**Kick-off: integrated stepper servo motor with EtherCAT drive**

Builders of small dispensing, labelling and laboratory machines want one-axis drives without a separate drive in a cabinet. We will offer a stepper servo motor with its angle sensor and drive in one body. It turns a pulley, lead screw or pump.

**Volume and cost**
- 2,000 a year, at a factory cost of no more than 95 euros.
- 20,000 euros for tools that only this product uses. Tools for the motor half may be shared with our plain motors of this frame, about 20,000 a year.

**Fit**
- NEMA 11 face on a metal machine plate: 28 mm square, 22 mm pilot 2 mm high, four M2.5 threads on a 23 mm square. Customers' screws enter 2.5 mm.
- Shaft for existing pulleys: 5 mm, 26 mm out, with a flat 15 mm long and 4.5 mm across.
- Body within 85 mm behind the face; local bumps on the sides up to 1 mm.
- Mass up to 260 g.

**Performance**
- 0.12 N m lasting, up to 1,000 rpm on 24 V, drawing up to 24 W; 0.21 N m for seconds; 2,500 rpm at light load.
- 28 N across the shaft, 20 mm from the face, and 10 N along it either way.
- Angle within a turn known at power-up, in steps of 0.05 degrees or finer.

**Electrical**
- 9 to 36 V DC.
- Two bus ports for chaining, four isolated inputs, USB-C for service and a status light, all reached from the rear.

**Environment:** dry indoor air, 0 to 40 C.

**Our means:** machining, press work, winding and board assembly in house. The usual trade suppliers cover sheet metal, castings, plastics, extrusions, sintered parts, springs, magnets, finishing and catalogue parts.

# The design

**What the brief works out to**

- Bearing loads: the bearing centres lie 4 and 47.5 mm behind the face. The front one bears 28 × (43.5 + 24) / 43.5 = 43 N, the rear one 15 N.
- Shaft bending: 28 N × 24 mm = 672 N mm. On 5 mm that is 672 / 12.3 = 55 MPa, or about 110 MPa with a notch factor of 2 at the shoulder. Stainless 303 bears about 200 MPa in rotating bending.
- Output: 0.12 N m × 105 rad/s = 12.6 W.

**Decisions**

1. **Electronics behind the motor, on boards across the axis.** The 28 mm section leaves no room alongside. Three boards of about 25 × 25 mm give 1,875 mm² a side. One board along the axis would need 75 mm for that area; behind a 51.8 mm motor this makes 127 mm, against 85 allowed. Three boards with 5 mm between them fit in 22.7 mm.

2. **Two pairs of screws.** Four long screws from cover to front cap would release the motor whenever the electronics are opened. Instead, two M2.5 × 46 tie screws on one diagonal close the motor, and two M2 × 30 screws on the other hold the electronics to the rear cap. The tie screws stop 3.4 mm behind the mounting face, clear of the customer's 2.5 mm.

3. **Two magnets in the rotor.** Four toothed cups of 21 sheets, 7.35 mm each, form two sets with a 15 × 7.5 × 1.5 mm NdFeB ring in each. A single ring would feed twice the tooth length from the same 133 mm². The rotor has 50 teeth, and the stator eight poles of six. One sheet serves all cups: its teeth lie a quarter pitch off the bore's flat, so a turned-over cup stands half a tooth, 3.6 degrees, off the others.

4. **Eighteen turns a coil, of 0.315 mm wire.** Four coils of 0.37 ohm in series make 1.48 ohm a phase, with an estimated 1.86 mH. I expect 0.06 N m/A: 0.12 N m at 2 A and 0.21 at 3.6 A. At 1,000 rpm the back-EMF and resistance take 6.3 + 3.0 V, and the inductance 5,236 × 0.00186 × 2 = 19.5 V; together √(9.3² + 19.5²) = 21.6 V. With 20 turns this would be 24 V, with nothing left for the bridge's drop. With 16, peak current would be 4 A, over the bridge chip's 3.8 A.

5. **A 0.06 mm air gap, set by the caps.** The stator's bore is honed to 16 mm and the rotor ground to 15.88, true to its journals. Each cap has a 15.99 mm spigot in that bore, cut in one set-up with its bearing seat. Fits, run-out and bow add up to 0.053 mm at worst.

6. **The rear cap places the rotor.** Two 695 bearings (5 × 13 × 4) have a rating near 1 kN. The rear one seats on its cap; a wave spring presses the front one with 20 N, and at least 16 N over the stack's tolerance, so a 10 N pull doesn't shift the shaft. Seating the front one instead would let the stack's height, good to half a sheet, change the encoder's gap. A pull of 25 N closes the spring after 0.5 mm, with the rotor still 0.25 mm off the cap.

7. **Magnetic angle sensing on the axis.** A 6 × 2 mm magnet on the shaft's tail faces a 14-bit chip across 1 mm. It reads 360 / 16,384 = 0.022 degrees and adds no bearing or code disc.

8. **Three shallow aluminium layers for the electronics.** A single tub would be over 20 mm deep, with 1.6 mm inside corners, which calls for a long thin cutter. Three casting dies at perhaps 8,000 euros each would pass the tool budget. So the drive frame, control frame and rear cover are milled from 6061 square bar. The motor caps are die-cast, as the plain motors share their tools. Caps and frames weigh about 33 g; in zinc they would add some 48 g and take the motor past 260 g.

9. **Heat goes into the frames.** The bridge chip gives about 1.7 W and the bus controller 0.6 W. Each has a 6 × 6 mm silicone pad, squeezed to 0.8 mm, on raised metal: 0.0008 / (3 × 0.000036) = 7.4 K/W, so 13 K and 4 K across the pads. The winding's 2² × 1.48 = 5.9 W leaves through the mounting face.

10. **No loose leads inside.** A ring-shaped junction board collects the winding ends. Eight pins rise from it through a notch in the rear cap into a socket on the drive board, two pins of 2 A for each end. A moulded cover closes the notch. Stacking connectors that float 0.4 mm join the boards; ten poles of 0.3 A, 3 A in all, carry the supply's 2.7 A at most, for seconds, behind a 2.5 A fuse.

11. **Rear face.** Two four-pole bus sockets stand at the left, a ten-pole supply and input socket at the right, and USB-C and the LED at the bottom. The walls beside the bus and supply sockets are cut down 1.2 mm for the plugs' latches.

**Making**

- Stator and rotor sheets: M270-35A, progressive dies. At 107 and 84 sheets a motor, 382,000 stampings a year justify them.
- Caps: A380, die-cast with 0.3 mm stock, machined, painted with seats masked.
- Slot insulators and lead cover: PA6, moulded with draft.
- Shaft: 303, turned, knurled, flats milled, journals ground. Magnet holder: brass, turned. Middle spacer: aluminium, turned.
- Drive frame, control frame and cover: milled in two set-ups, tumbled, anodised.
- Overlay, heat marks, insulating film and pads: cut on steel-rule dies.
- Boards: FR4, assembled in house. Coils: enamelled copper, needle-wound in place.
- Bought: bearings, magnets, spring, screws, chips, connectors.

**Assembly**

1. Bond, paint and hone the stator; push in the insulators, wind, solder the junction board, and stick on its film.
2. Press the cups on the shaft, with the magnets and spacer bonded between them; grind the teeth; add bearings and magnet holder.
3. Stand the front cap up; add spring, stator, rotor and rear cap; tighten the tie screws.
4. Bond in the encoder magnet and lead cover.
5. Seat the drive frame and pad, plug in the drive board, then screw it down. Repeat for the control layer.
6. Add socket board, cover, cover screws, overlay and heat marks; load the firmware and calibrate over one turn.

For service, two screws release the electronics. The motor stays closed.

**Check against the brief**

| Target | Verdict |
|---|---|
| NEMA 11 face, shaft | Met: pilot 21.98 × 2 mm, M2.5 threads on 23 mm; shaft 5 mm, 26 mm out, flat 15 mm long and 4.5 mm across |
| 85 mm long, bumps to 1 mm | Met: 74.6 mm with overlay and LED; lead cover 0.85 mm |
| 260 g | Met on estimate: 232 g |
| 0.12 N m lasting, 0.21 N m peak | To be tested, with a heat run on a metal plate; the current at 0.21 N m must be measured, as 3.6 A is close to the bridge chip's 3.8 A |
| 1,000 rpm at 0.12 N m on 24 V | To be tested: the sum is 21.6 V, and the bridge's drop of 1.7 / 2 = 0.9 V makes it √(10.2² + 19.5²) = 22 V, but the inductance is an estimate |
| 2,500 rpm, light load | To be tested: back-EMF is 15.7 V |
| 24 W | To be tested: 12.6 + 5.9 + 1.7 + 0.6 = 20.8 W before iron and other losses, which must be worked out and have 3.2 W left |
| 28 N across, 10 N along | Met: 110 MPa at the shoulder against about 200; 43 N on a bearing rated near 1 kN; preload at least 16 N |
| 0.05 degree steps | Met: 0.022, absolute within a turn from power-up |
| 9 to 36 V | To be tested; speed falls with voltage, and peak torque at 9 V takes 3.6² × 1.48 = 19.2 W in the winding and as much as 5.1 W elsewhere, mostly in the bridge. That is 24.3 / 9 = 2.7 A, over the fuse's rating of 2.5 A; the fuse must be tested at it. Turning adds shaft power, so the firmware must cap the supply current at 2.7 A |
| Ports, inputs, USB, light | Met for access: all open to the rear. EtherCAT link to be tested: its controller, on the control board, is not drawn. Isolation to be tested: its optocouplers, on the socket board, are not drawn |
| 0 to 40 C | To be tested; frames may pass 80 C, which burns at a touch. The control frame carries a hot-surface mark on each of two opposite sides, and the manual calls for a guard wherever hands can reach the frames; the heat run must show whether 0.12 N m lasts at 40 C, as the drive folds its current back from 85 C; the frames' heat path to the plate must be worked out first |
| 95 euros, 20,000 euros of tools | Not costed; shared motor tools, milled frames and catalogue parts serve them, but parts, hours and tools must be priced before release |
| 2,000 a year | Not shown: the processes suit it, but winding, milling and assembly hours must be set against our capacity |

Trade-offs; where marked open, the buyer must still be asked:
- Worst-case fits leave only 0.007 mm of air gap.
- There is no brake, so without power only detent torque holds. The manual demands that the machine has a spring-applied brake on any axis that can drop its load. Open: can every such machine have one?
- There is no safe-torque-off input; the machine must cut the supply. Open: is that enough?
- Braking energy returns to the supply, and over 39 V the drive burns up to 22 W in the winding and bridge.
- The inputs share a socket of 1.25 mm pitch with the supply, so their isolation there rests on a gap of about 0.4 mm. Open: what voltage must it hold?
- The sockets are open and nothing is sealed.

No motor leaves without the manual that makes these demands on guards and brakes.

design.py (build123d, millimetres) builds the pieces and their assembly, and ends with product, the parts list, where each made piece names the folder of its shop programs. Its other words: bodies: what moves as one, the first standing still; joins: how the copies of a body hold; joints: a tree, each at 0 in the pose drawn; flexible: thin and springy; cables: drawn only; order: each copy with the way it comes from, and how far; show: about six seconds of the product at work; stands: false if it is held, hung or bolted down; mounted: what a wall, door or bench holds; in_place: wound, tied or threaded where it sits; yearly: how many are made in a year; spec: the ratings, loads, sizes and flows of such a product; drives: what moves each axis; tolerances: datums, sizes and fits that matter, by piece. Part 1 of 2:

FILE: design.py
"""Integrated EtherCAT stepper servo, 28 mm frame (NEMA 11), 74.5 mm long.

Each piece is drawn as seen from behind: X to the right, Y up, Z along the shaft toward the rear.
A size whose name ends in _AT is a station: the distance behind the mounting face.
"""

import math

from build123d import *


# ---- Body
FRAME, CORNER = 28, 1.2
HALF = FRAME / 2
SEAM = 0.15  # edge break at the seams of the drive housing
BOLT = 11.5  # NEMA 11: four M2.5 on a 23 mm square
TIE_CORNERS = [(BOLT, BOLT), (-BOLT, -BOLT)]
COVER_CORNERS = [(-BOLT, BOLT), (BOLT, -BOLT)]
SHEET, STATOR_SHEETS = 0.35, 107
STACK = SHEET * STATOR_SHEETS  # every stack is counted off to its height, within half a sheet
REAR_CAP_AT, REAR_CAP_H = 44, 7.8
STATOR_AT = REAR_CAP_AT - STACK
DRIVE_FRAME_AT, DRIVE_FRAME_H = REAR_CAP_AT + REAR_CAP_H, 8
CONTROL_FRAME_AT, CONTROL_FRAME_H = DRIVE_FRAME_AT + DRIVE_FRAME_H, 8.7
COVER_AT, COVER_H = CONTROL_FRAME_AT + CONTROL_FRAME_H, 6
LENGTH = COVER_AT + COVER_H

# ---- Stator: eight poles of six teeth
POLES, POLE_TEETH, ROTOR_TEETH = 8, 6, 50
POLE_STEP, TOOTH_STEP = 360 / POLES, 360 / ROTOR_TEETH
BORE, AIR_GAP, GAP_STOCK = 16, 0.06, 0.05  # the bonded stack is honed, and the pressed rotor ground on its journals
POLE_W, SHOE, YOKE, SLOT_MOUTH, SLOT_R = 3.4, 8.8, 12.3, 0.9, 0.3
GROOVE_D, GROOVE_SINK = 0.64, 0.05  # the round groove between two teeth, and how far its centre lies in the iron
TIE_HOLE = 2.7

# ---- Slot insulators, coils and junction board
LINER, LINER_PLAY, LINER_MOUTH, LINER_DRAFT = 0.6, 0.05, 1.3, 0.5
LINER_L, BRIDGE_T, RIM_H, TAB_W = 18.5, 0.7, 3.4, 3
TURNS, COIL_BUILD, WIRE_D, LINK_A, LINK_B = 18, 1.6, 0.315, 10.5, 11.2  # the links between the coils of each phase run on a circle of their own
NEEDLE_LANE = 0.8  # stays free for the winding needle between the two coils of a slot
JUNCTION_T, JUNCTION_FLAT, JUNCTION_HOLE, JUNCTION_PLAY = 0.8, 12.2, 17.5, 0.15
JUNCTION_AT = REAR_CAP_AT + RIM_H
FILM_T, FILM_GAP = 0.25, 7.6
PHASE_Y, PHASE_PITCH, PHASE_PIN, PHASE_HOLE = 10.6, 1.27, 0.4, 0.6  # 2 x 4 pins lead to the drive board, two for each end of a phase
PHASE_PINS = [((k - 1.5) * PHASE_PITCH, row * PHASE_PITCH / 2) for row in (1, -1) for k in range(4)]
HEADER_W, HEADER_H, HEADER_POST, PHASE_SOCKET_W, PHASE_SOCKET_H = 3.4, 2.5, 4.5, 3, 4.4
CONTACT_W, CONTACT_H, END_HOLE = 0.8, 3.8, 0.7
NEAR_END, FAR_END = (9.85, -1), (11.05, 1.5)  # solder holes of the winding ends: out from the axis, and along the board's slanted side

# ---- Rotor
ROTOR_D, ROTOR_BORE, CUP_SHEETS = BORE - 2 * AIR_GAP, 7.25, 21
KEY_FLAT, FACE_MARK, FACE_MARK_D = 3.1, (0, 5.5), 0.8  # the flat clocks each cup, and the hole tells its two faces apart
CUP = SHEET * CUP_SHEETS
MAGNET_D, RING_BORE, MAGNET_T = 15, 7.5, 1.5  # the crests of the knurl centre the rings
ROTOR_AT = 8.3
CUPS = [(ROTOR_AT + k * (CUP + MAGNET_T), over) for k, over in enumerate((False, True, True, False))]  # the two south cups are turned over
BEARING_D, BEARING_W, BEARING_R, INNER_RING_D, BALL_CIRCLE, BALL_D = 13, 4, 0.2, 7.6, 9, 2  # 695
FRONT_BEARING_AT, REAR_BEARING_AT = 2, 45.5
WAVE_OD, WAVE_ID, WAVE_T, WAVE_TURNS, WAVE_H, WAVE_FREE = 12.7, 10.5, 0.2, 3, 1.1, 3.1  # 10 N/mm: 20 N, and 16 to 24 N over the stator's tolerance; closed, it stops the rotor short of the front cap

# ---- Shaft and encoder magnet
SHAFT_D, SHAFT_OUT, SHAFT_CHAMFER = 5, 26, 0.5
FLAT_L, FLAT_ACROSS, FLAT_TURN = 15, 4.5, 205
SHOULDER_D, SEAT_D, SEAT_L, GUIDE_D, GUIDE_CONE = 8, 7.3, 34.5, 7.2, 0.5  # the cups slide over the guide, onto the knurl and up to the shoulder
SEAT_FLAT = KEY_FLAT + 0.02  # the seat's flat is a press fit too, so that no cup can turn on it
TAIL_D, TAIL_L = 3.03, 1.9  # the holder's seat
CENTRE_DEEP = 1.3  # 60 degree centres, on which the journals and then the rotor's teeth are ground
HOLDER_AT = REAR_BEARING_AT + BEARING_W + 0.3
HOLDER_D, HOLDER_BORE, HOLDER_L = 7.6, 3, 4
SENSOR_MAGNET_D, SENSOR_MAGNET_T, GLUE_PLAY = 6, 2, 0.1

# ---- Motor caps
STOCK, OUTER_DRAFT, INNER_DRAFT, CAST_R, CAP_BLEND = 0.3, 1.5, 3, 0.5, 1
PILOT_D, PILOT_H, SHAFT_HOLE = 21.98, 2, 6.5  # NEMA 11 pilot, 22 -0.05
SPIGOT_D, SPIGOT_H, LEAD_IN = 15.99, 1, 0.3  # centres each cap in the stator's bore
RECESS_FLAT, FRONT_RECESS, REAR_RECESS = 12.8, 4.8, 5.2  # room for the coil ends, the bobbin's gate mark and the solder joints
REGISTER_D, REGISTER_H, REGISTER_PLAY = 10, 1.2, 0.05  # centres the drive frame on the rear cap
RELIEF_EDGE, RELIEF_R, RELIEF_DEEP = 8.8, 2.7, 2.4
NOTCH_W, NOTCH_FLOOR = 7, 8.6  # way out for the phase pins
RELIEF_AT = DRIVE_FRAME_AT - RELIEF_DEEP
FRONT_FLOOR_AT, REAR_FLOOR_AT = FRONT_BEARING_AT - WAVE_H, REAR_BEARING_AT + BEARING_W  # the rear cap alone places the rotor, and so the encoder's gap

# ---- Lead cover
HOOD_W, HOOD_L, HOOD_REAR, HOOD_CROWN, HOOD_FRONT = 8.6, 7.6, 0.6, 0.85, 0.75
HOOD_MARK_D, HOOD_MARK = 2.6, 0.1
HOOD_WALL, HOOD_PLUG, HOOD_PLAY = 0.7, 1.5, 0.1
TONGUE_W, TONGUE_L = 6, 1.8  # reaches under the drive frame's wall

# ---- Drive housing
ROOM, ROOM_R, BOSS_EDGE, CUTTER_R = 12.5, 2.2, 9.2, 1.6
POST, POST_EDGE = 10.1, 8.3  # board screws and their posts
POSTS = [(POST, POST), (-POST, -POST)]
FLOOR_T, FLOOR_HOLE, WINDOW_W = 1.9, 8.2, 11
LAND_EDGE, LAND_W = -4.4, 6.8  # the raised land in the drive frame that takes the bridge's heat
SHELF_W, SHELF_DROP = 7.6, 1.4  # the shelf in the control frame that takes the bus controller's heat
REBATE, REBATE_DEEP, LIP_H, FIT = 13.2, 0.8, 0.7, 0.1
COLLAR_D, COLLAR_H, SCREW_HOLE = 3.3, 0.7, 2.2
LUG_EDGE, LUG_R, LUG_H = 9, 2.6, 2.2
COVER_TOP, COVER_ROOM = 1.2, (8.6, -8.7, 12.2)  # wall, and the room's half width, bottom and top
COVER_LEDGE, COVER_CLEAR = 1.15, 2.8  # the ledge keeps the socket board by its rim; within it the metal stays clear of the bus lines
FACE_BREAK = 0.3
SOCKET_WALL, WALL_DROP, WINDOW_R = 13.35, 1.2, 0.8
BUS_EDGE, BUS_Y, BUS_WINDOW = 7.8, 4.4, 7.5
IO_EDGE, IO_WINDOW = 8, 15
USB_XY, USB_WINDOW = (-5.3, -11.2), (9.4, 3.6)
LED_XY, LED_HOLE, LED_SEAT = (6.4, -11.3), 3.5, 4.3
HEAD_EDGE, HEAD_DEEP, HEAD_R, LED_EDGE = 9.3, 1.7, 2.1, 4.5
OVERLAY_T = 0.1
MARK_AT, MARK_R, MARK_T = CONTROL_FRAME_AT + 3.4, 5, 0.1  # hot-surface marks on two opposite sides of the control frame

# ---- Boards and what stands on them
BOARD_T, BOARD_GAP, BOARD_PLAY, BOARD_HOLE = 1, 5, 0.2, 1.8
SOCKET_BOARD_AT = COVER_AT
CONTROL_BOARD_AT = SOCKET_BOARD_AT - BOARD_GAP - BOARD_T
DRIVE_BOARD_AT = CONTROL_BOARD_AT - BOARD_GAP - BOARD_T
STACK_POLES, STACK_PITCH, UPPER_STACK, LOWER_STACK = 40, 0.4, (-1.4, 8.6), (-1.2, -8.6)  # the two stacking connectors; their sockets float 0.4 each way
STACK_L, STACK_W, SOCKET_TAILS, PLUG_TAILS = (STACK_POLES / 2 - 1) * STACK_PITCH + 2.6, 3.7, 4.2, 3.2
CHIP_W, CHIP_L, CHIP_H, CHIP_SPAN, CHIP_PITCH = 3.9, 4.9, 1.7, 6, 1.27  # SO-8
BRIDGE_XY, BRIDGE_SIZE, BUS_CHIP_XY = (-6.7, 0.5), (7, 5, 0.8), (-2.75, -0.8)
PAD_W, PAD_T, PAD_GAP = 6, 1, 0.8  # each lies on the ground copper behind a chip's exposed pad, squeezed by a fifth
BRIDGE_PAD_XY = (LAND_EDGE - PAD_W / 2, BRIDGE_XY[1])

# ---- Rear sockets
SOCKET_PITCH, SOCKET_W, SOCKET_H, SOCKET_X, PIN_X, PIN_HOLE = 1.25, 4.2, 4.2, 11, 10.3, 0.5
USB_W, USB_T, USB_H, USB_SHELL, STAKE_X, STAKE_HOLE = 8.94, 3.16, 5, 0.3, 4.3, 0.8  # USB Type-C receptacle: mouth 8.34 x 2.56
LED_PITCH, LED_LEAD_HOLE = 2.54, 0.9
TIE_SCREW_L, COVER_SCREW_L, BOARD_SCREW_L = 46, 30, 4

ON_FLOOR = (Align.CENTER, Align.CENTER, Align.MIN)
HANGING = (Align.CENTER, Align.CENTER, Align.MAX)


# ---- Outlines: lists of corners (x, y, radius)
def turned(corners, angle):
    c, s = math.cos(math.radians(angle)), math.sin(math.radians(angle))
    return [(x * c - y * s, x * s + y * c, r) for x, y, r in corners]


def all_round(corners, count):
    return [p for k in range(count) for p in turned(corners, 360 * k / count)]


def box_outline(x0, y0, x1, y1, r):
    return [(x0, y0, r), (x1, y0, r), (x1, y1, r), (x0, y1, r)]


def octagon(flat, r=0):
    return all_round([(flat, flat * math.tan(math.radians(POLE_STEP / 2)), r)], POLES)


def body_outline(r=0):
    return all_round([(HALF, HALF - CORNER, r), (HALF - CORNER, HALF, r)], 4)


def corner_outline(edge, r, inner=None):
    """A field at the upper right corner that runs out past both sides."""
    return [(edge if inner is None else inner, edge, r), (HALF + 3, edge, 0), (HALF + 3, HALF + 3, 0), (edge if inner is None else inner, HALF + 3, 0)]


def room_outline(half, play=0, posts=False):
    """The inside of a housing layer, round the bosses of the two cover screws; with play, the board that lies in it."""
    h, b, p = half - play, BOSS_EDGE - play, POST_EDGE
    free = [(h, p, CUTTER_R), (p, p, CUTTER_R), (p, h, CUTTER_R)] if posts else [(h, h, ROOM_R - play)]
    return all_round([*free, (-b, h, CUTTER_R - play), (-b, b, CUTTER_R + play), (-h, b, CUTTER_R - play)], 2)


def slot_outline(inset=0):
    """The winding slot between the pole on +X and the next one."""
    lean = math.tan(math.radians(POLE_STEP / 2))
    shoe, yoke, side = SHOE + inset, YOKE - inset, POLE_W / 2 + inset
    half = [(shoe, side, SLOT_R), (yoke, side, SLOT_R)]
    return [(shoe, shoe * lean, 0), *half, (yoke, yoke * lean, SLOT_R), *turned([(x, -y, r) for x, y, r in reversed(half)], POLE_STEP)]


def notched(corners, width, floor, r):
    """The same outline with a notch down from the middle of its top side."""
    top = max(y for _, y, _ in corners)
    k = next(i for i, (p, q) in enumerate(zip(corners, corners[1:])) if abs(p[1] - top) + abs(q[1] - top) < 1e-6 and p[0] > 0 > q[0]) + 1
    return [*corners[:k], (width / 2, top, 0), (width / 2, floor, r), (-width / 2, floor, r), (-width / 2, top, 0), *corners[k:]]


def well_outline(y, width, tip):
    """The room between a frame's posts, with a tongue of metal that reaches in from the left wall to x = tip."""
    room = room_outline(ROOM, posts=True)
    k = [p[:2] for p in room].index((-ROOM, BOSS_EDGE)) + 1
    return [*room[:k], *((x, y + side * width / 2, r) for x, side, r in ((-ROOM, 1, CUTTER_R), (tip, 1, 0.5), (tip, -1, 0.5), (-ROOM, -1, CUTTER_R))), *room[k:]]


def drive_well_outline():
    return well_outline(BRIDGE_XY[1], LAND_W, LAND_EDGE)


def control_well_outline():
    return well_outline(BUS_CHIP_XY[1], SHELF_W, BUS_CHIP_XY[0] + PAD_W / 2)


def window_outlines():
    """The rear cover's windows for the two bus sockets and the supply socket."""
    return [*(box_outline(-SOCKET_WALL, y - BUS_WINDOW / 2, -BUS_EDGE, y + BUS_WINDOW / 2, WINDOW_R) for y in (BUS_Y, -BUS_Y)),
            box_outline(IO_EDGE, -IO_WINDOW / 2, SOCKET_WALL, IO_WINDOW / 2, WINDOW_R)]


def wall_drop_outlines():
    """Where the wall beside each socket is cut down for the plug's latch."""
    return [*(box_outline(-HALF - 3, y - BUS_WINDOW / 2, -SOCKET_X, y + BUS_WINDOW / 2, 0) for y in (BUS_Y, -BUS_Y)),
            box_outline(SOCKET_X, -IO_WINDOW / 2, HALF + 3, IO_WINDOW / 2, 0)]


def head_recess_outlines():
    """The recess of the upper screw, and the one that the lower screw shares with the LED."""
    return [turned(corner_outline(HEAD_EDGE, HEAD_R), 90), [(x, -y, r) for x, y, r in reversed(corner_outline(HEAD_EDGE, HEAD_R, LED_EDGE))]]


def cover_room_outline():
    half, bottom, top = COVER_ROOM
    return box_outline(-half, bottom, half, top, CUTTER_R)


def lead_window_outline():
    return box_outline(-WINDOW_W / 2, NOTCH_FLOOR, WINDOW_W / 2, HALF - HOOD_PLUG + HOOD_WALL + HOOD_PLAY, CUTTER_R)


def overlay_outline():
    left, right, top, shoulder, inner, foot, tab = -7.1, 13, 13.2, 8.3, 7.2, -8.9, (-0.3, 4.1)
    return [(left, foot, 0.5), (tab[0], foot, 2), (tab[0], -top, 0.5), (tab[1], -top, 0.5), (tab[1], foot, 2.4), (inner, foot, 0.5),
            (inner, shoulder, 0.8), (right, shoulder, 0.5), (right, top, 1.6), (left, top, 0.5)]


def pad_outline(x=0, y=0):
    return box_outline(x - PAD_W / 2, y - PAD_W / 2, x + PAD_W / 2, y + PAD_W / 2, 0.5)


def film_outline():
    return octagon(JUNCTION_FLAT - 0.2, 1)


def junction_outline():
    flat, tab, half = JUNCTION_FLAT, YOKE - LINER_PLAY - LINER - JUNCTION_PLAY, TAB_W / 2 + JUNCTION_PLAY
    corner = flat * math.tan(math.radians(POLE_STEP / 2))
    notch = [(flat, -half - 0.7, 0), (tab, -half, 0), (tab, half, 0), (flat, half + 0.7, 0)]
    return all_round([*notch, *(p for k in range(4) for p in turned([(flat, corner, 0)], k * POLE_STEP))], 2)


def inner_board_outline():
    return room_outline(ROOM, BOARD_PLAY)


def socket_board_outline():
    return room_outline(REBATE, FIT)


def socket_pins(poles, x, y):
    return [(x, y + ((poles - 1) / 2 - k) * SOCKET_PITCH) for k in range(poles)]


def shape(corners, z=0):
    """The face inside an outline, at a height."""
    points = [Vector(x, y, z) for x, y, _ in corners]
    arcs = []
    for before, here, after, (_, _, r) in zip(points[-1:] + points, points, points[1:] + points[:1], corners):
        a, b = (before - here).normalized(), (after - here).normalized()
        half = math.acos(a.dot(b)) / 2
        arcs.append((here + a * r / math.tan(half), here + (a + b).normalized() * (r / math.sin(half) - r), here + b * r / math.tan(half), r))
    edges = []
    for (start, middle, end, r), following in zip(arcs, arcs[1:] + arcs[:1]):
        if r:
            edges.append(Edge.make_three_point_arc(start, middle, end))
        if (following[0] - end).length > 1e-6:
            edges.append(Edge.make_line(end, following[0]))
    face = Face(Wire(edges))
    return face if face.normal_at().Z > 0 else -face


def slope(degrees):
    return math.tan(math.radians(degrees))


def spin(profile, mode=Mode.ADD):
    """Revolves a profile of (radius, z) about Z."""
    face = Face(Wire.make_polygon([(r, 0, z) for r, z in profile]))
    return revolve(face, Axis.Z, mode=mode)


def circles(part, d, z):
    """The round edges of one diameter at one height."""
    return part.edges().filter_by(GeomType.CIRCLE).filter_by(lambda e: abs(2 * e.radius - d) < 1e-3 and abs(e.arc_center.Z - z) < 1e-3)


# ---- Stator
def groove_angles():
    return [k * POLE_STEP + (j - (POLE_TEETH - 2) / 2) * TOOTH_STEP for k in range(POLES) for j in range(POLE_TEETH - 1)]


def mouth_outline(width, reach):
    return turned(box_outline(BORE / 2 - 1, -width / 2, reach, width / 2, 0), POLE_STEP / 2)


def make_stator_lamination():
    with BuildPart() as lamination:
        with BuildSketch():
            add(shape(body_outline()))
            Circle(BORE / 2, mode=Mode.SUBTRACT)
            with PolarLocations(0, POLES):
                add(shape(slot_outline()), mode=Mode.SUBTRACT)
                add(shape(mouth_outline(SLOT_MOUTH, SHOE + 2)), mode=Mode.SUBTRACT)
            with Locations(*(Rot(Z=a) * Pos(BORE / 2 + GROOVE_SINK) for a in groove_angles())):
                Circle(GROOVE_D / 2, mode=Mode.SUBTRACT)
            with Locations(*TIE_CORNERS, *COVER_CORNERS):
                Circle(TIE_HOLE / 2, mode=Mode.SUBTRACT)
        extrude(amount=SHEET)
    return lamination.part


def liner_taper(inset):
    """A slot's section less inset, narrowing with draft from the stack's face to the liner's tip."""
    return Solid.make_loft([shape(slot_outline(inset + depth * slope(LINER_DRAFT)), -depth).outer_wire() for depth in (0, LINER_L)], True)


def make_slot_insulator():
    """Eight slot liners hang from a bobbin that takes the coil ends; z = 0 lies on the stack."""
    inner, outer, narrow = SHOE + LINER_PLAY, YOKE - LINER_PLAY, 2 * LINER_L * slope(LINER_DRAFT)
    mouth = Solid.make_loft([shape(mouth_outline(w, SHOE + 2), z).outer_wire() for w, z in ((LINER_MOUTH, 0), (LINER_MOUTH - narrow, -LINER_L))], True)
    skin, room = liner_taper(LINER_PLAY), liner_taper(LINER_PLAY + LINER)
    with BuildPart() as insulator:
        with BuildSketch():
            add(shape(octagon(outer, SLOT_R)))
            add(shape(octagon(inner)), mode=Mode.SUBTRACT)
        extrude(amount=RIM_H)
        with BuildSketch(Plane.XY.offset(BRIDGE_T)):
            add(shape(octagon(outer - LINER, SLOT_R)))
            add(shape(octagon(inner + LINER)), mode=Mode.SUBTRACT)
        extrude(amount=RIM_H, mode=Mode.SUBTRACT)
        fillet(insulator.edges().filter_by_position(Axis.Z, BRIDGE_T, BRIDGE_T), 0.2)
        with BuildSketch(), PolarLocations(0, POLES):
            add(shape(slot_outline(LINER_PLAY + LINER)))
            add(shape(mouth_outline(LINER_MOUTH, SHOE + 2)))
        extrude(amount=RIM_H, mode=Mode.SUBTRACT)
        with PolarLocations(0, POLES):
            add(skin - room - mouth)
        with Locations((0, 0, RIM_H)), PolarLocations(outer - LINER / 2, 2):
            Box(LINER, TAB_W, JUNCTION_T, align=ON_FLOOR)  # tabs that locate the junction board
    return insulator.part


def make_coil():
    """z = 0 is the middle of the stack."""
    inset = LINER_PLAY + LINER + LINER_L * slope(LINER_DRAFT) + 0.02
    wide, long = POLE_W + 2 * inset, STACK + 2 * BRIDGE_T
    lane = NEEDLE_LANE / math.cos(math.radians(POLE_STEP / 2))
    with BuildPart() as coil:
        for out in (SHOE + inset + 0.1, YOKE - inset - 0.1):  # more layers toward the yoke, where the slot is wider
            with BuildSketch(Plane.YZ.offset(out)):
                RectangleRounded(2 * out * slope(POLE_STEP / 2) - lane, long + 2 * COIL_BUILD, COIL_BUILD + 0.15)
        loft(ruled=True)
        with BuildSketch(Plane.YZ):
            RectangleRounded(wide, long, 0.15)
        extrude(amount=YOKE, mode=Mode.SUBTRACT)
    return coil.part


def winding_ends():
    """Where the four ends of the two phases are soldered, from left to right."""
    return [turned([(out, side * along, 0)], 90 + side * POLE_STEP)[0][:2] for side, (out, along) in zip((1, 1, -1, -1), (FAR_END, NEAR_END, NEAR_END, FAR_END))]


def make_junction_board():
    with BuildPart() as board:
        with BuildSketch():
            add(shape(junction_outline()))
            Circle(JUNCTION_HOLE / 2, mode=Mode.SUBTRACT)
            with Locations(*winding_ends()):
                Circle(END_HOLE / 2, mode=Mode.SUBTRACT)
            with Locations((0, PHASE_Y)), Locations(*PHASE_PINS):
                Circle(PHASE_HOLE / 2, mode=Mode.SUBTRACT)
        extrude(amount=JUNCTION_T)
    return board.part


def make_insulating_film():
    with BuildPart() as film:
        with BuildSketch():
            add(shape(film_outline()))
            Circle(JUNCTION_HOLE / 2, mode=Mode.SUBTRACT)
            Rectangle(FILM_GAP, HALF, align=(Align.CENTER, Align.MIN), mode=Mode.SUBTRACT)
        extrude(amount=FILM_T)
    return film.part


# ---- Rotor
def rotor_groove_angles():
    """A quarter of a tooth off the flat, so that a cup that is turned over stands half a tooth off the others."""
    return [(k + 0.25) * TOOTH_STEP for k in range(ROTOR_TEETH)]


def rotor_bore():
    with BuildSketch() as bore:
        Circle(ROTOR_BORE / 2)
        with Locations((KEY_FLAT, 0)):
            Rectangle(1, ROTOR_BORE, align=(Align.MIN, Align.CENTER), mode=Mode.SUBTRACT)
    return bore.sketch


def make_rotor_lamination():
    bore = rotor_bore()
    with BuildPart() as lamination:
        with BuildSketch():
            Circle(ROTOR_D / 2)
            add(bore, mode=Mode.SUBTRACT)
            with Locations(FACE_MARK):
                Circle(FACE_MARK_D / 2, mode=Mode.SUBTRACT)
            with Locations(*(Rot(Z=a) * Pos(ROTOR_D / 2 - GROOVE_SINK) for a in rotor_groove_angles())):
                Circle(GROOVE_D / 2, mode=Mode.SUBTRACT)
        extrude(amount=SHEET)
    return lamination.part


def make_ring(outside, bore, length, edge=0):
    with BuildPart() as ring:
        Cylinder(outside / 2, length, align=ON_FLOOR)
        Cylinder(bore / 2, length, align=ON_FLOOR, mode=Mode.SUBTRACT)
        if edge:
            chamfer(ring.edges().filter_by(GeomType.CIRCLE), edge)
    return ring.part


def make_rotor_magnet():
    return make_ring(MAGNET_D, RING_BORE, MAGNET_T, 0.1)


def make_middle_spacer():
    return make_ring(MAGNET_D, RING_BORE, MAGNET_T)


def make_shaft():
    """z = 0 is the mounting face; both flats face +X. The shaft's own shoulders place the two bearings."""
    r, shoulder, seat, guide, tail = (d / 2 for d in (SHAFT_D, SHOULDER_D, SEAT_D, GUIDE_D, TAIL_D))
    front, seat_end, end = FRONT_BEARING_AT + BEARING_W, ROTOR_AT + SEAT_L, HOLDER_AT + TAIL_L
    centre = CENTRE_DEEP * slope(30)
    with BuildPart() as shaft:
        spin([(0, CENTRE_DEEP - SHAFT_OUT), (centre, -SHAFT_OUT), (r, -SHAFT_OUT), (r, front), (shoulder, front), (shoulder, ROTOR_AT), (seat, ROTOR_AT), (seat, seat_end), (guide, seat_end + GUIDE_CONE),
              (guide, REAR_BEARING_AT), (r, REAR_BEARING_AT), (r, HOLDER_AT), (tail, HOLDER_AT), (tail, end), (centre, end), (0, end - CENTRE_DEEP)])
        chamfer(circles(shaft, SHAFT_D, -SHAFT_OUT), SHAFT_CHAMFER)
        chamfer(circles(shaft, SHOULDER_D, front) + circles(shaft, GUIDE_D, REAR_BEARING_AT) + circles(shaft, SHAFT_D, HOLDER_AT) + circles(shaft, TAIL_D, end), LEAD_IN)
        fillet(circles(shaft, SHAFT_D, front) + circles(shaft, SHAFT_D, REAR_BEARING_AT), BEARING_R)
        for height, start, length in ((FLAT_ACROSS - r, -SHAFT_OUT, FLAT_L), (SEAT_FLAT, ROTOR_AT, REAR_BEARING_AT - ROTOR_AT)):
            with Locations((height, 0, start)):
                Box(r, SHOULDER_D, length, align=(Align.MIN, Align.CENTER, Align.MIN), mode=Mode.SUBTRACT)
    return shaft.part


def make_magnet_holder():
    with BuildPart() as holder:
        Cylinder(HOLDER_D / 2, HOLDER_L, align=ON_FLOOR)
        Cylinder(HOLDER_BORE / 2, HOLDER_L, align=ON_FLOOR, mode=Mode.SUBTRACT)
        with Locations((0, 0, HOLDER_L)):
            Cylinder((SENSOR_MAGNET_D + GLUE_PLAY) / 2, SENSOR_MAGNET_T, align=HANGING, mode=Mode.SUBTRACT)
        chamfer(circles(holder, HOLDER_BORE, 0), 0.2)
    return holder.part


def make_sensor_magnet():
    with BuildPart() as magnet:
        Cylinder(SENSOR_MAGNET_D / 2, SENSOR_MAGNET_T, align=ON_FLOOR)
        chamfer(magnet.edges().filter_by(GeomType.CIRCLE), 0.2)
    return magnet.part


def make_inner_ring():
    plain = make_ring(INNER_RING_D, SHAFT_D, BEARING_W, BEARING_R)
    with BuildPart() as ring:
        add(plain)
        with Locations((0, 0, BEARING_W / 2)):
            Torus(BALL_CIRCLE / 2, BALL_D / 2 + 0.01, mode=Mode.SUBTRACT)  # raceway
    return ring.part


def make_outer_ring():
    r, bore, shield, w = BEARING_D / 2, INNER_RING_D / 2 + 0.05, BEARING_D / 2 - 1, BEARING_W
    with BuildPart() as ring:
        spin([(bore, 0.2), (shield, 0.2), (shield, 0), (r, 0), (r, w), (shield, w), (shield, w - 0.2), (bore, w - 0.2)])
        chamfer(circles(ring, BEARING_D, 0) + circles(ring, BEARING_D, w), 0.15)
        with Locations((0, 0, w / 2)):
            Torus(BALL_CIRCLE / 2, BALL_D / 2)
    return ring.part


def make_wave_spring():
    lap, angles = WAVE_T / 4, [math.radians(10 * i) for i in range(36)]
    step = (WAVE_H - lap) / WAVE_TURNS
    rise = (step + lap - WAVE_T) / 2
    with BuildPart() as spring:
        for k in range(WAVE_TURNS):
            rims = [Edge.make_spline([(d / 2 * math.cos(a), d / 2 * math.sin(a), k * step + rise + (-1) ** k * rise * math.cos(3 * a)) for a in angles], periodic=True)
                    for d in (WAVE_ID + k % 2 * lap, WAVE_OD - k % 2 * lap)]
            extrude(Face.make_surface_from_curves(*rims), amount=WAVE_T, dir=(0, 0, 1))
    return spring.part


# ---- Motor caps: z = 0 lies on the stator, and the cap stands toward +z
def coil_recess(floor):
    """The ring of die steel that forms the room for the coil ends."""
    deep = floor + STOCK
    boss = SPIGOT_D / 2 + STOCK - 0.05
    with BuildPart() as recess:
        loft([shape(octagon(RECESS_FLAT - d * slope(INNER_DRAFT), 2), d - STOCK) for d in (0, deep)], ruled=True)
        spin([(0, -STOCK), (boss, -STOCK), (boss + deep * slope(INNER_DRAFT), floor), (0, floor)], Mode.SUBTRACT)
        fillet(recess.edges().group_by(Axis.Z)[-1], CAST_R)
    return recess.part


def spigot_stock():
    """The bearing boss where it stands out past the cap's face, as cast."""
    boss = SPIGOT_D / 2 + STOCK - 0.05
    return [(0, -STOCK), (boss, -STOCK), (boss - SPIGOT_H * slope(INNER_DRAFT), -SPIGOT_H - STOCK), (0, -SPIGOT_H - STOCK)]


def cored_pocket(floor):
    """The bearing pocket as cast, from its mouth to its floor."""
    mouth = BEARING_D / 2 - STOCK + 0.05
    return [(0, -SPIGOT_H - STOCK), (mouth, -SPIGOT_H - STOCK), (mouth - (floor + SPIGOT_H) * slope(INNER_DRAFT), floor - STOCK)]


def stator_side_cuts(floor):
    """What is machined on a cap's inner side: face, spigot and bearing pocket, with their lead-ins."""
    r, seat, far, top = SPIGOT_D / 2, BEARING_D / 2, FRAME, -SPIGOT_H
    return [(0, -3), (far, -3), (far, 0), (r, 0), (r, top + LEAD_IN), (r - LEAD_IN, top), (seat + LEAD_IN, top), (seat, top + LEAD_IN), (seat, floor), (0, floor)]


def front_cap_casting():
    floor, face = STATOR_AT - FRONT_FLOOR_AT, STATOR_AT + STOCK
    pilot, hole, lean = PILOT_D / 2 + STOCK, SHAFT_HOLE / 2 - STOCK, slope(INNER_DRAFT)
    recess = coil_recess(FRONT_RECESS)
    with BuildPart() as casting:
        extrude(shape(body_outline(CAP_BLEND), -STOCK), amount=face + STOCK, taper=OUTER_DRAFT)
        spin([(0, face), (pilot + PILOT_H * lean, face), (pilot, face + PILOT_H), (0, face + PILOT_H)])
        fillet(circles(casting, 2 * (pilot + PILOT_H * lean), face), CAST_R)
        spin(spigot_stock())
        add(recess, mode=Mode.SUBTRACT)
        spin([*cored_pocket(floor), (hole, floor - STOCK), (hole - 3 * lean, face + PILOT_H), (0, face + PILOT_H)], Mode.SUBTRACT)
        fillet(circles(casting, 2 * cored_pocket(floor)[-1][0], floor - STOCK), CAST_R)
    return casting.part


def make_front_cap():
    casting, pilot, top = front_cap_casting(), PILOT_D / 2, STATOR_AT + PILOT_H
    with BuildPart() as cap:
        add(casting)
        spin(stator_side_cuts(STATOR_AT - FRONT_FLOOR_AT), Mode.SUBTRACT)
        Cylinder(SHAFT_HOLE / 2, top + STOCK, align=ON_FLOOR, mode=Mode.SUBTRACT)
        spin([(0, top), (pilot - LEAD_IN, top), (pilot, top - LEAD_IN), (pilot, STATOR_AT), (FRAME, STATOR_AT), (FRAME, top + 1), (0, top + 1)], Mode.SUBTRACT)
        with Locations(*TIE_CORNERS, *COVER_CORNERS):
            Cylinder(2.5 / 2, STATOR_AT, align=ON_FLOOR, mode=Mode.SUBTRACT)  # M2.5 through: tie screws from behind, the customer's from the front
    return cap.part


def rear_cap_casting():
    """The dies part at the level of the four corner reliefs."""
    parting, floor, face = RELIEF_AT - REAR_CAP_AT, REAR_FLOOR_AT - REAR_CAP_AT, REAR_CAP_H + STOCK
    hole = REGISTER_D / 2 - STOCK
    relieved = all_round([(HALF, RELIEF_EDGE, 0), (RELIEF_EDGE, RELIEF_EDGE, RELIEF_R), (RELIEF_EDGE, HALF, 0)], 4)
    recess = coil_recess(REAR_RECESS)
    with BuildPart() as casting:
        extrude(shape(notched(body_outline(CAP_BLEND), NOTCH_W, NOTCH_FLOOR, 1), parting), amount=parting + STOCK, dir=(0, 0, -1), taper=OUTER_DRAFT)
        extrude(shape(notched(relieved, NOTCH_W, NOTCH_FLOOR, 1), parting), amount=face - parting, taper=OUTER_DRAFT)
        spin(spigot_stock())
        add(recess, mode=Mode.SUBTRACT)
        spin([*cored_pocket(floor), (hole, floor - STOCK), (hole - 3 * slope(INNER_DRAFT), face), (0, face)], Mode.SUBTRACT)
    return casting.part


def make_rear_cap():
    casting, hole = rear_cap_casting(), REGISTER_D / 2
    with BuildPart() as cap:
        add(casting)
        spin(stator_side_cuts(REAR_FLOOR_AT - REAR_CAP_AT), Mode.SUBTRACT)
        spin([(0, 0), (hole, 0), (hole, REAR_CAP_H - LEAD_IN), (hole + LEAD_IN, REAR_CAP_H), (FRAME, REAR_CAP_H), (FRAME, REAR_CAP_H + 1), (0, REAR_CAP_H + 1)], Mode.SUBTRACT)
        with Locations(*TIE_CORNERS):
            Cylinder(TIE_HOLE / 2, REAR_CAP_H, align=ON_FLOOR, mode=Mode.SUBTRACT)
        with Locations(*COVER_CORNERS):
            Cylinder(2 / 2, REAR_CAP_H, align=ON_FLOOR, mode=Mode.SUBTRACT)  # M2 through
    return cap.part


def make_lead_cover():
    """z = 0 lies on the rear cap's top, and +Y points to the rear, where its tongue enters the drive frame."""
    half, plug_w, lean = HOOD_L / 2, NOTCH_W - 2 * HOOD_PLAY, slope(OUTER_DRAFT)
    with BuildPart() as cover:
        extrude(shape(box_outline(-HOOD_W / 2, -half, HOOD_W / 2, half, 0.4)), amount=1, taper=5)
        with BuildSketch(Plane.YZ):
            with BuildLine():
                ThreePointArc((-half, HOOD_FRONT), (-0.5, HOOD_CROWN), (half, HOOD_REAR))
                Polyline((half, HOOD_REAR), (half, 2), (-half, 2), (-half, HOOD_FRONT))
            make_face()
        extrude(amount=HOOD_W, both=True, mode=Mode.SUBTRACT)
        with Locations((0, 0, HOOD_CROWN - HOOD_MARK)):
            Cone(HOOD_MARK_D / 2, HOOD_MARK_D / 2 + 0.3, 0.3, align=ON_FLOOR, mode=Mode.SUBTRACT)
        with BuildSketch():
            Rectangle(plug_w, HOOD_L)
        extrude(amount=HOOD_PLUG, dir=(0, 0, -1), taper=OUTER_DRAFT)
        with BuildSketch():
            RectangleRounded(plug_w - 2 * HOOD_WALL - 4 * lean * HOOD_PLUG, HOOD_L - 2 * HOOD_WALL - 4 * lean * HOOD_PLUG, 0.5)
        extrude(amount=HOOD_PLUG, dir=(0, 0, -1), taper=-OUTER_DRAFT, mode=Mode.SUBTRACT)
        extrude(shape(box_outline(-TONGUE_W / 2, half - 0.3, TONGUE_W / 2, half + TONGUE_L, 0), -HOOD_PLUG), amount=HOOD_WALL, taper=3)
        with BuildSketch(Plane.YZ), Locations((half + TONGUE_L, HOOD_WALL - HOOD_PLUG)):
            RegularPolygon(LEAD_IN, 4)
        extrude(amount=TONGUE_W, both=True, mode=Mode.SUBTRACT)
    return cover.part


# ---- Drive housing: z = 0 is each layer's face toward the motor
def lug_outlines():
    lug = [(LUG_EDGE, LUG_EDGE, LUG_R), (HALF, LUG_EDGE, 0), (HALF, HALF - CORNER, 0), (HALF - CORNER, HALF, 0), (LUG_EDGE, HALF, 0)]
    return [turned(lug, a) for a in (90, 270)]


def rebate_outline(play=0):
    return box_outline(play - REBATE, play - REBATE, REBATE - play, REBATE - play, CUTTER_R - play)


def make_drive_frame():
    seat = DRIVE_BOARD_AT - DRIVE_FRAME_AT
    with BuildPart() as frame:
        extrude(shape(body_outline()), amount=DRIVE_FRAME_H)
        chamfer(frame.edges().group_by(Axis.Z)[-1], SEAM)
        extrude([shape(lug, -LUG_H) for lug in lug_outlines()], amount=LUG_H)
        Cylinder((REGISTER_D - REGISTER_PLAY) / 2, REGISTER_H, align=HANGING)
        chamfer(circles(frame, REGISTER_D - REGISTER_PLAY, -REGISTER_H), LEAD_IN)
        extrude(shape(rebate_outline(), DRIVE_FRAME_H - REBATE_DEEP), amount=REBATE_DEEP, mode=Mode.SUBTRACT)
        extrude(shape(room_outline(ROOM), seat), amount=DRIVE_FRAME_H, mode=Mode.SUBTRACT)
        extrude(shape(room_outline(ROOM, posts=True), seat - PAD_GAP), amount=DRIVE_FRAME_H, mode=Mode.SUBTRACT)
        extrude(shape(drive_well_outline(), FLOOR_T), amount=DRIVE_FRAME_H, mode=Mode.SUBTRACT)
        extrude(shape(lead_window_outline()), amount=FLOOR_T + 0.3, mode=Mode.SUBTRACT)
        Cylinder(FLOOR_HOLE / 2, 2 * DRIVE_FRAME_H, mode=Mode.SUBTRACT)
        with Locations(*COVER_CORNERS):
            Cylinder(SCREW_HOLE / 2, 2 * DRIVE_FRAME_H, mode=Mode.SUBTRACT)
        with Locations(*POSTS):
            Cylinder(1.6 / 2, seat, align=ON_FLOOR, mode=Mode.SUBTRACT)  # M1.6 through
    return frame.part


def make_control_frame():
    seat = CONTROL_BOARD_AT - CONTROL_FRAME_AT
    with BuildPart() as frame:
        extrude(shape(body_outline()), amount=CONTROL_FRAME_H)
        chamfer(frame.edges().group_by(Axis.Z)[0] + frame.edges().group_by(Axis.Z)[-1], SEAM)
        extrude(shape(rebate_outline(FIT), -LIP_H), amount=LIP_H)
        chamfer(frame.edges().group_by(Axis.Z)[0], LEAD_IN)
        with Locations(*((x, y, CONTROL_FRAME_H) for x, y in COVER_CORNERS)):
            Cylinder(COLLAR_D / 2, COLLAR_H, align=ON_FLOOR)
        chamfer(frame.edges().group_by(Axis.Z)[-1], LEAD_IN)
        extrude(shape(room_outline(ROOM), seat), amount=CONTROL_FRAME_H, mode=Mode.SUBTRACT)
        extrude(shape(room_outline(ROOM, posts=True), seat - SHELF_DROP), amount=CONTROL_FRAME_H, mode=Mode.SUBTRACT)
        extrude(shape(control_well_outline(), -LIP_H), amount=CONTROL_FRAME_H, mode=Mode.SUBTRACT)
        extrude(shape(pad_outline(*BUS_CHIP_XY), seat - SHELF_DROP), amount=SHELF_DROP - PAD_GAP)
        with Locations(*COVER_CORNERS):
            Cylinder(SCREW_HOLE / 2, 3 * CONTROL_FRAME_H, mode=Mode.SUBTRACT)
        with Locations(*POSTS):
            Cylinder(1.6 / 2, 2 * seat, mode=Mode.SUBTRACT)  # M1.6 through
    return frame.part


def make_rear_cover():
    with BuildPart() as cover:
        extrude(shape(body_outline()), amount=COVER_H)
        chamfer(cover.edges().group_by(Axis.Z)[0], SEAM)
        chamfer(cover.edges().group_by(Axis.Z)[-1], FACE_BREAK)
        extrude(shape(room_outline(REBATE)), amount=COVER_LEDGE, mode=Mode.SUBTRACT)
        chamfer(cover.faces().sort_by(Axis.Z)[0].inner_wires()[0].edges(), LEAD_IN)
        extrude(shape(room_outline(ROOM)), amount=COVER_CLEAR, mode=Mode.SUBTRACT)
        extrude(shape(cover_room_outline()), amount=COVER_H - COVER_TOP, mode=Mode.SUBTRACT)
        extrude([shape(w) for w in window_outlines()], amount=COVER_H, mode=Mode.SUBTRACT)
        extrude([shape(w, COVER_H - WALL_DROP) for w in wall_drop_outlines()], amount=WALL_DROP, mode=Mode.SUBTRACT)
        extrude([shape(w, COVER_H - HEAD_DEEP) for w in head_recess_outlines()], amount=HEAD_DEEP, mode=Mode.SUBTRACT)
        with BuildSketch():
            with Locations(USB_XY):
                SlotOverall(*USB_WINDOW)
            with Locations(LED_XY):
                Circle(LED_HOLE / 2)
            with Locations(*COVER_CORNERS):
                Circle(SCREW_HOLE / 2)
        extrude(amount=COVER_H, mode=Mode.SUBTRACT)
        with Locations(LED_XY):
            Cylinder(LED_SEAT / 2, COVER_CLEAR, align=ON_FLOOR, mode=Mode.SUBTRACT)
        with Locations(*COVER_CORNERS):
            Cylinder(COLLAR_D / 2 + FIT, COLLAR_H + 0.2, align=ON_FLOOR, mode=Mode.SUBTRACT)
    return cover.part


def make_face_overlay():
    with BuildPart() as overlay:
        extrude(shape(overlay_outline()), amount=OVERLAY_T)
    return overlay.part


def make_heat_mark():
    """A triangle whose tip points to the rear; z = 0 lies on the control frame's side."""
    with BuildPart() as mark:
        extrude(shape(all_round([(-MARK_R, 0, 0.5)], 3)), amount=MARK_T)
    return mark.part


def make_thermal_pad():
    with BuildPart() as pad:
        extrude(shape(pad_outline()), amount=PAD_T)
    return pad.part


# ---- Boards
def make_board(outline, holes):
    with BuildPart() as board:
        with BuildSketch():
            add(shape(outline))
            for d, places in holes:
                with Locations(*places):
                    Circle(d / 2, mode=Mode.SUBTRACT)
        extrude(amount=BOARD_T)
    return board.part


def make_drive_board():
    return make_board(inner_board_outline(), [(BOARD_HOLE, POSTS), (PHASE_HOLE, [(x, PHASE_Y + y) for x, y in PHASE_PINS])])


def make_control_board():
    return make_board(inner_board_outline(), [(BOARD_HOLE, POSTS)])


def make_socket_board():
    pins = [*socket_pins(10, PIN_X, 0), *socket_pins(4, -PIN_X, BUS_Y), *socket_pins(4, -PIN_X, -BUS_Y)]
    stakes = [(USB_XY[0] + side * STAKE_X, USB_XY[1]) for side in (-1, 1)]
    leads = [(LED_XY[0] + side * LED_PITCH / 2, LED_XY[1]) for side in (-1, 1)]
    return make_board(socket_board_outline(), [(PIN_HOLE, pins), (STAKE_HOLE, stakes), (LED_LEAD_HOLE, leads)])


# ---- Bought parts: z = 0 lies on the board
def make_socket(poles, latch):
    """Shrouded 1.25 mm header, its pins along Y and the pocket for the plug's latch on +X."""
    long, row = (poles - 1) * SOCKET_PITCH + 3.25, PIN_X - SOCKET_X
    with BuildPart() as socket:
        with BuildSketch():
            RectangleRounded(SOCKET_W, long, 0.4)
        extrude(amount=SOCKET_H)
        with BuildSketch(Plane.XY.offset(SOCKET_H)):
            with Locations((row, 0)):
                Rectangle(2, long - 1.1)
            with Locations((1.2, 0)):
                Rectangle(1, latch)
            with Locations(*((0.9, side * (long / 2 - 0.85)) for side in (-1, 1))):
                Rectangle(1.6, 0.6)  # keyways
            with Locations((row - 0.85, 0)), GridLocations(0, SOCKET_PITCH, 1, poles + 1):
                Rectangle(0.3, 0.4, mode=Mode.SUBTRACT)  # ribs between the contacts
        extrude(amount=-3.3, mode=Mode.SUBTRACT)
        if long - latch > 5:
            with Locations((1.25, 0, SOCKET_H)), GridLocations(0, latch + 1.35, 1, 2):
                Box(0.9, 0.7, 2, align=HANGING, mode=Mode.SUBTRACT)  # cored pockets beside the latch
        with Locations(*((x, y, -BOARD_T - 0.8) for x, y in socket_pins(poles, row, 0))):
            Box(0.32, 0.32, BOARD_T + SOCKET_H + 0.2, align=ON_FLOOR)
    return socket.part


def make_bus_socket():
    return make_socket(4, 3.8)


def make_supply_socket():
    return make_socket(10, 9)


def make_usb_socket():
    with BuildPart() as socket:
        with BuildSketch():
            SlotOverall(USB_W, USB_T)
        extrude(amount=USB_H)
        with BuildSketch(Plane.XY.offset(USB_H)):
            SlotOverall(USB_W - 2 * USB_SHELL, USB_T - 2 * USB_SHELL)
        extrude(amount=0.3 - USB_H, mode=Mode.SUBTRACT)
        with Locations((-STAKE_X, 0), (STAKE_X, 0)):
            Box(0.25, 0.6, BOARD_T + 0.4, align=HANGING)
    return socket.part


def make_usb_tongue():
    with BuildPart() as tongue:
        with BuildSketch(Plane.XY.offset(0.3)):
            SlotOverall(USB_W - 2 * USB_SHELL, USB_T - 2 * USB_SHELL)
        extrude(amount=0.4)
        with Locations((0, 0, 0.3)):
            Box(6.69, 0.7, USB_H - 0.8, align=ON_FLOOR)
    return tongue.part


def make_led():
    with BuildPart() as led:
        Cylinder(3.8 / 2, 1, align=ON_FLOOR)
        Cylinder(3 / 2, 5.1, align=ON_FLOOR)
        fillet(led.edges().group_by(Axis.Z)[-1], 1.4)
        with GridLocations(LED_PITCH, 0, 2, 1):
            Box(0.5, 0.5, BOARD_T + 0.8, align=HANGING)
    return led.part


def make_chip():
    """SO-8, its two rows of leads along Y."""
    with BuildPart() as chip:
        Box(CHIP_W, CHIP_L, CHIP_H, align=ON_FLOOR)
        chamfer(chip.edges().group_by(Axis.Z)[-1], 0.15)
        with GridLocations(0, CHIP_PITCH, 1, 4):
            Box(CHIP_SPAN, 0.4, 0.2, align=ON_FLOOR)
            Box(CHIP_W + 0.8, 0.4, 0.9, align=ON_FLOOR)
    return chip.part


def make_bridge_chip():
    """TQFN-38."""
    with BuildPart() as chip:
        Box(*BRIDGE_SIZE, align=ON_FLOOR)
    return chip.part


def make_stacking_socket():
    with BuildPart() as socket:
        Box(STACK_L, STACK_W, 2.2, align=ON_FLOOR)
        with Locations((0, 0, 0.7)):
            Box(STACK_L - 1.2, 2.2, 2, align=ON_FLOOR, mode=Mode.SUBTRACT)
        chamfer(socket.faces().sort_by(Axis.Z)[-1].inner_wires()[0].edges(), LEAD_IN)
        with GridLocations(STACK_PITCH, 0, STACK_POLES // 2, 1):
            Box(0.15, SOCKET_TAILS, 0.15, align=ON_FLOOR)
    return socket.part


def make_stacking_plug():
    with BuildPart() as plug:
        Box(STACK_L, PLUG_TAILS - 0.6, BOARD_GAP - 2.4, align=ON_FLOOR)
        Box(STACK_L - 1.4, 2, BOARD_GAP - 0.9, align=ON_FLOOR)
        chamfer(plug.edges().group_by(Axis.Z)[-1], LEAD_IN)
        with GridLocations(STACK_PITCH, 0, STACK_POLES // 2, 1):
            Box(0.15, PLUG_TAILS, 0.15, align=ON_FLOOR)
    return plug.part


def make_phase_header():
    with BuildPart() as header:
        Box(4 * PHASE_PITCH, HEADER_W, HEADER_H, align=ON_FLOOR)
        with Locations(*PHASE_PINS):
            Box(PHASE_PIN, PHASE_PIN, HEADER_H, align=ON_FLOOR, mode=Mode.SUBTRACT)
    return header.part


def make_phase_pin():
    """It stands free far enough to spring into line with its contact."""
    tail = JUNCTION_T + 0.3
    with BuildPart() as pin:
        with Locations((0, 0, -tail)):
            Box(PHASE_PIN, PHASE_PIN, tail + HEADER_H + HEADER_POST, align=ON_FLOOR)
        chamfer(pin.edges().group_by(Axis.Z)[-1], 0.12)
    return pin.part


def make_phase_socket():
    with BuildPart() as socket:
        Box(4 * PHASE_PITCH + 0.4, PHASE_SOCKET_W, PHASE_SOCKET_H, align=ON_FLOOR)
        with Locations(*PHASE_PINS):
            Box(CONTACT_W, CONTACT_W, CONTACT_H, align=ON_FLOOR, mode=Mode.SUBTRACT)
            Box(PHASE_PIN + 0.1, PHASE_PIN + 0.1, PHASE_SOCKET_H, align=ON_FLOOR, mode=Mode.SUBTRACT)
        chamfer([edge for mouth in socket.faces().sort_by(Axis.Z)[-1].inner_wires() for edge in mouth.edges()], 0.35)
    return socket.part


def make_phase_contact():
    with BuildPart() as contact:
        Box(CONTACT_W, CONTACT_W, CONTACT_H, align=ON_FLOOR)
        with Locations((0, 0, 0.6)):
            Box(PHASE_PIN, PHASE_PIN, CONTACT_H, align=ON_FLOOR, mode=Mode.SUBTRACT)
        Box(PHASE_PIN, 0.2, BOARD_T + 0.6, align=HANGING)
    return contact.part


def make_pan_screw(d, length, head_d, head_h):
    """Pan head with a cross recess, as ISO 7045."""
    r, shank, tip = head_d / 2, d / 2, 0.12 * d
    with BuildPart() as screw:
        with BuildSketch(Plane.XZ):
            with BuildLine():
                Polyline((r, 0.45 * head_h), (r, 0), (shank, 0), (shank, tip - length), (shank - tip, -length), (0, -length), (0, head_h), (0.45 * r, head_h))
                RadiusArc((0.45 * r, head_h), (r, 0.45 * head_h), 0.7 * r)
            make_face()
        revolve(axis=Axis.Z)
        for plane in (Plane.XZ, Plane.YZ):
            with BuildSketch(plane):
                Polygon((-0.55 * r, head_h), (-0.15 * r, 0.25 * head_h), (0.15 * r, 0.25 * head_h), (0.55 * r, head_h), align=None)
            extrude(amount=0.12 * d, both=True, mode=Mode.SUBTRACT)
    return screw.part


def make_tie_screw():
    return make_pan_screw(2.5, TIE_SCREW_L, 5, 2.1)


def make_cover_screw():
    return make_pan_screw(2, COVER_SCREW_L, 4, 1.6)


def make_board_screw():
    return make_pan_screw(1.6, BOARD_SCREW_L, 3.2, 1.3)


# ---- The product lies on its side: the rear face at x = 0, the shaft toward +x
def point(station, x=0, y=0):
    return [LENGTH - station, -x, HALF + y]


def at(station, x=0, y=0, turn=0):
    return Plane(point(station, x, y), x_dir=(0, -1, 0), z_dir=(-1, 0, 0)).location * Rot(Z=turn)

FORWARD = Rot(Y=180)  # a piece whose +z points to the shaft's end
TURNED_OVER = Pos(0, 0, SHEET) * Rot(X=180)  # a rotor sheet, about the middle of its flat

if __name__ == "__main__":
    stator_lamination, rotor_lamination, insulator, coil = make_stator_lamination(), make_rotor_lamination(), make_slot_insulator(), make_coil()
    magnet, inner_ring, outer_ring = make_rotor_magnet(), make_inner_ring(), make_outer_ring()
    tie_screw, cover_screw, board_screw = make_tie_screw(), make_cover_screw(), make_board_screw()
    bus_socket, pad, heat_mark = make_bus_socket(), make_thermal_pad(), make_heat_mark()
    stacking_socket, stacking_plug = make_stacking_socket(), make_stacking_plug()
    phase_pin, phase_contact = make_phase_pin(), make_phase_contact()
    sockets_at = SOCKET_BOARD_AT + BOARD_T
    assembly = Compound(children=[
        at(STATOR_AT) * FORWARD * make_front_cap(),  # Front cap-1
        *[at(STATOR_AT + k * SHEET) * stator_lamination for k in range(STATOR_SHEETS)],  # Stator lamination
        at(STATOR_AT) * FORWARD * insulator,  # Slot insulator-1
        at(REAR_CAP_AT) * insulator,  # Slot insulator-2
        *[at(STATOR_AT + STACK / 2, turn=k * POLE_STEP) * coil for k in range(POLES)],  # Coil
        at(JUNCTION_AT) * make_junction_board(),  # Junction board-1
        at(JUNCTION_AT + JUNCTION_T, 0, PHASE_Y) * make_phase_header(),  # Phase header-1
        *[at(JUNCTION_AT + JUNCTION_T, x, PHASE_Y + y) * phase_pin for x, y in PHASE_PINS],  # Phase pin
        at(JUNCTION_AT + JUNCTION_T) * make_insulating_film(),  # Insulating film-1
        at(0, turn=FLAT_TURN) * make_shaft(),  # Shaft-1
        *[at(start + k * SHEET, turn=FLAT_TURN) * (TURNED_OVER if over else Pos()) * rotor_lamination for start, over in CUPS for k in range(CUP_SHEETS)],  # Rotor lamination
        *[at(CUPS[k][0] + CUP) * magnet for k in (0, 2)],  # Rotor magnet
        at(CUPS[1][0] + CUP) * make_middle_spacer(),  # Middle spacer-1
        *[at(station) * inner_ring for station in (FRONT_BEARING_AT, REAR_BEARING_AT)],  # Bearing inner ring
        *[at(station) * outer_ring for station in (FRONT_BEARING_AT, REAR_BEARING_AT)],  # Bearing outer ring
        at(FRONT_FLOOR_AT) * make_wave_spring(),  # Wave spring-1
        at(REAR_CAP_AT) * make_rear_cap(),  # Rear cap-1
        *[at(RELIEF_AT, x, y) * tie_screw for x, y in TIE_CORNERS],  # Tie screw, thread lock
        at(HOLDER_AT) * make_magnet_holder(),  # Magnet holder-1
        at(HOLDER_AT + HOLDER_L - SENSOR_MAGNET_T) * make_sensor_magnet(),  # Encoder magnet-1
        Location(point(REAR_CAP_AT + REAR_CAP_H / 2, 0, HALF), (0, 0, 90)) * make_lead_cover(),  # Lead cover-1
        at(DRIVE_FRAME_AT) * make_drive_frame(),  # Drive frame-1
        *[at(station - PAD_GAP, *place) * pad for station, place in ((DRIVE_BOARD_AT, BRIDGE_PAD_XY), (CONTROL_BOARD_AT, BUS_CHIP_XY))],  # Thermal pad
        at(DRIVE_BOARD_AT) * make_drive_board(),  # Drive board-1
        at(DRIVE_BOARD_AT) * FORWARD * make_chip(),  # Encoder chip-1
        at(DRIVE_BOARD_AT + BOARD_T, *BRIDGE_XY) * make_bridge_chip(),  # Bridge chip-1
        at(DRIVE_BOARD_AT, 0, PHASE_Y) * FORWARD * make_phase_socket(),  # Phase socket-1
        *[at(DRIVE_BOARD_AT, x, PHASE_Y + y) * FORWARD * phase_contact for x, y in PHASE_PINS],  # Phase contact
        at(DRIVE_BOARD_AT + BOARD_T, *LOWER_STACK) * stacking_socket,  # Stacking socket-1
        at(CONTROL_FRAME_AT) * make_control_frame(),  # Control frame-1
        at(CONTROL_BOARD_AT) * make_control_board(),  # Control board-1
        at(CONTROL_BOARD_AT, *LOWER_STACK) * FORWARD * stacking_plug,  # Stacking plug-1
        at(CONTROL_BOARD_AT + BOARD_T, *UPPER_STACK) * stacking_socket,  # Stacking socket-2
        *[at(station + BOARD_T, x, y) * board_screw for station in (DRIVE_BOARD_AT, CONTROL_BOARD_AT) for x, y in POSTS],  # Board screw, thread lock
        at(SOCKET_BOARD_AT) * make_socket_board(),  # Socket board-1
        at(SOCKET_BOARD_AT, *UPPER_STACK) * FORWARD * stacking_plug,  # Stacking plug-2
        *[at(sockets_at, -SOCKET_X, y, 180) * bus_socket for y in (BUS_Y, -BUS_Y)],  # Bus socket
        at(sockets_at, SOCKET_X) * make_supply_socket(),  # Supply socket-1
        at(sockets_at, *USB_XY) * make_usb_socket(),  # USB socket-1
        at(sockets_at, *USB_XY) * make_usb_tongue(),  # USB tongue-1
        at(sockets_at, *LED_XY) * make_led(),  # Status LED-1
        at(COVER_AT) * make_rear_cover(),  # Rear cover-1
        at(LENGTH) * make_face_overlay(),  # Face overlay-1
        *[at(MARK_AT, turn=a) * Pos(HALF) * Rot(Y=90) * heat_mark for a in (0, 180)],  # Heat mark
        *[at(LENGTH - HEAD_DEEP, x, y) * cover_screw for x, y in COVER_CORNERS],  # Cover screw, thread lock
    ])


def copies(name, count, first=1):
    return [f"{name}-{k}" for k in range(first, first + count)]


def put(names, way, travel):
    return {"put": names if isinstance(names, list) else [names], "from": way, "travel": travel}


def wire_way(start, end):
    """Enamelled wire that runs round the axis over the rear coil ends, between places of (radius, degrees, station)."""
    sense = 1 if end[1] > start[1] else -1
    middle = ((start[0] + end[0]) / 2, (start[1] + end[1]) / 2, (start[2] + end[2]) / 2 + WIRE_D / 3)
    return [["stator", point(station, *turned([(r, 0, 0)], a)[0][:2]), [0, sense * math.sin(math.radians(a)), sense * math.cos(math.radians(a))]] for r, a, station in (start, middle, end)]


def winding_ways():
    """Each phase joins four coils in series, wound in turn to the left and to the right, and ends on two pads of the junction board."""
    pads = [(math.hypot(x, y), math.degrees(math.atan2(y, x)), ON_PAD) for x, y in winding_ends()]
    links = [((r, a + 5, ON_COIL), (r, a + 85, ON_COIL)) for r, first in ((LINK_A, 180), (LINK_B, 45)) for a in range(first, first + 270, 90)]
    ends = [(LINK_A, 175, ON_COIL), (LINK_A, 95, ON_COIL), (LINK_A - 0.5, 36, ON_COIL), (LINK_B, -40, ON_COIL)]
    return [wire_way(a, b) for a, b in (*links, *zip(ends, pads))]


def cap_tolerances(centring):
    """Spigot and bearing seat are cut in one set-up; centring is the diameter on the cap's outer side."""
    spigot = [SPIGOT_D / 2, 0, -LEAD_IN]
    return {"general": "ISO 2768-mK", "datums": [[HALF - 0.7, 0, 0], spigot],
            "features": [{"at": spigot, "size": "js7"}, {"at": [0, 0, 3], "d": BEARING_D, "size": "H6", "position": 0.02, "ra": 0.8}, centring]}


def sides(half, z):
    """The four walls of a lip or its rebate."""
    return [{"at": [round(x, 2), round(y, 2), z], "place": 0.03} for x, y, _ in all_round([(half, 0, 0)], 4)]


ON_COIL, ON_PAD = REAR_CAP_AT + BRIDGE_T + COIL_BUILD + WIRE_D / 2, JUNCTION_AT - WIRE_D / 2
REAR, FRONT, UP = [-1, 0, 0], [1, 0, 0], [0, 0, 1]
STATOR_STACK, ROTOR_STACK = copies("Stator lamination", STATOR_SHEETS), copies("Rotor lamination", 4 * CUP_SHEETS)
CUP_STACKS = [ROTOR_STACK[k * CUP_SHEETS:(k + 1) * CUP_SHEETS] for k in range(4)]
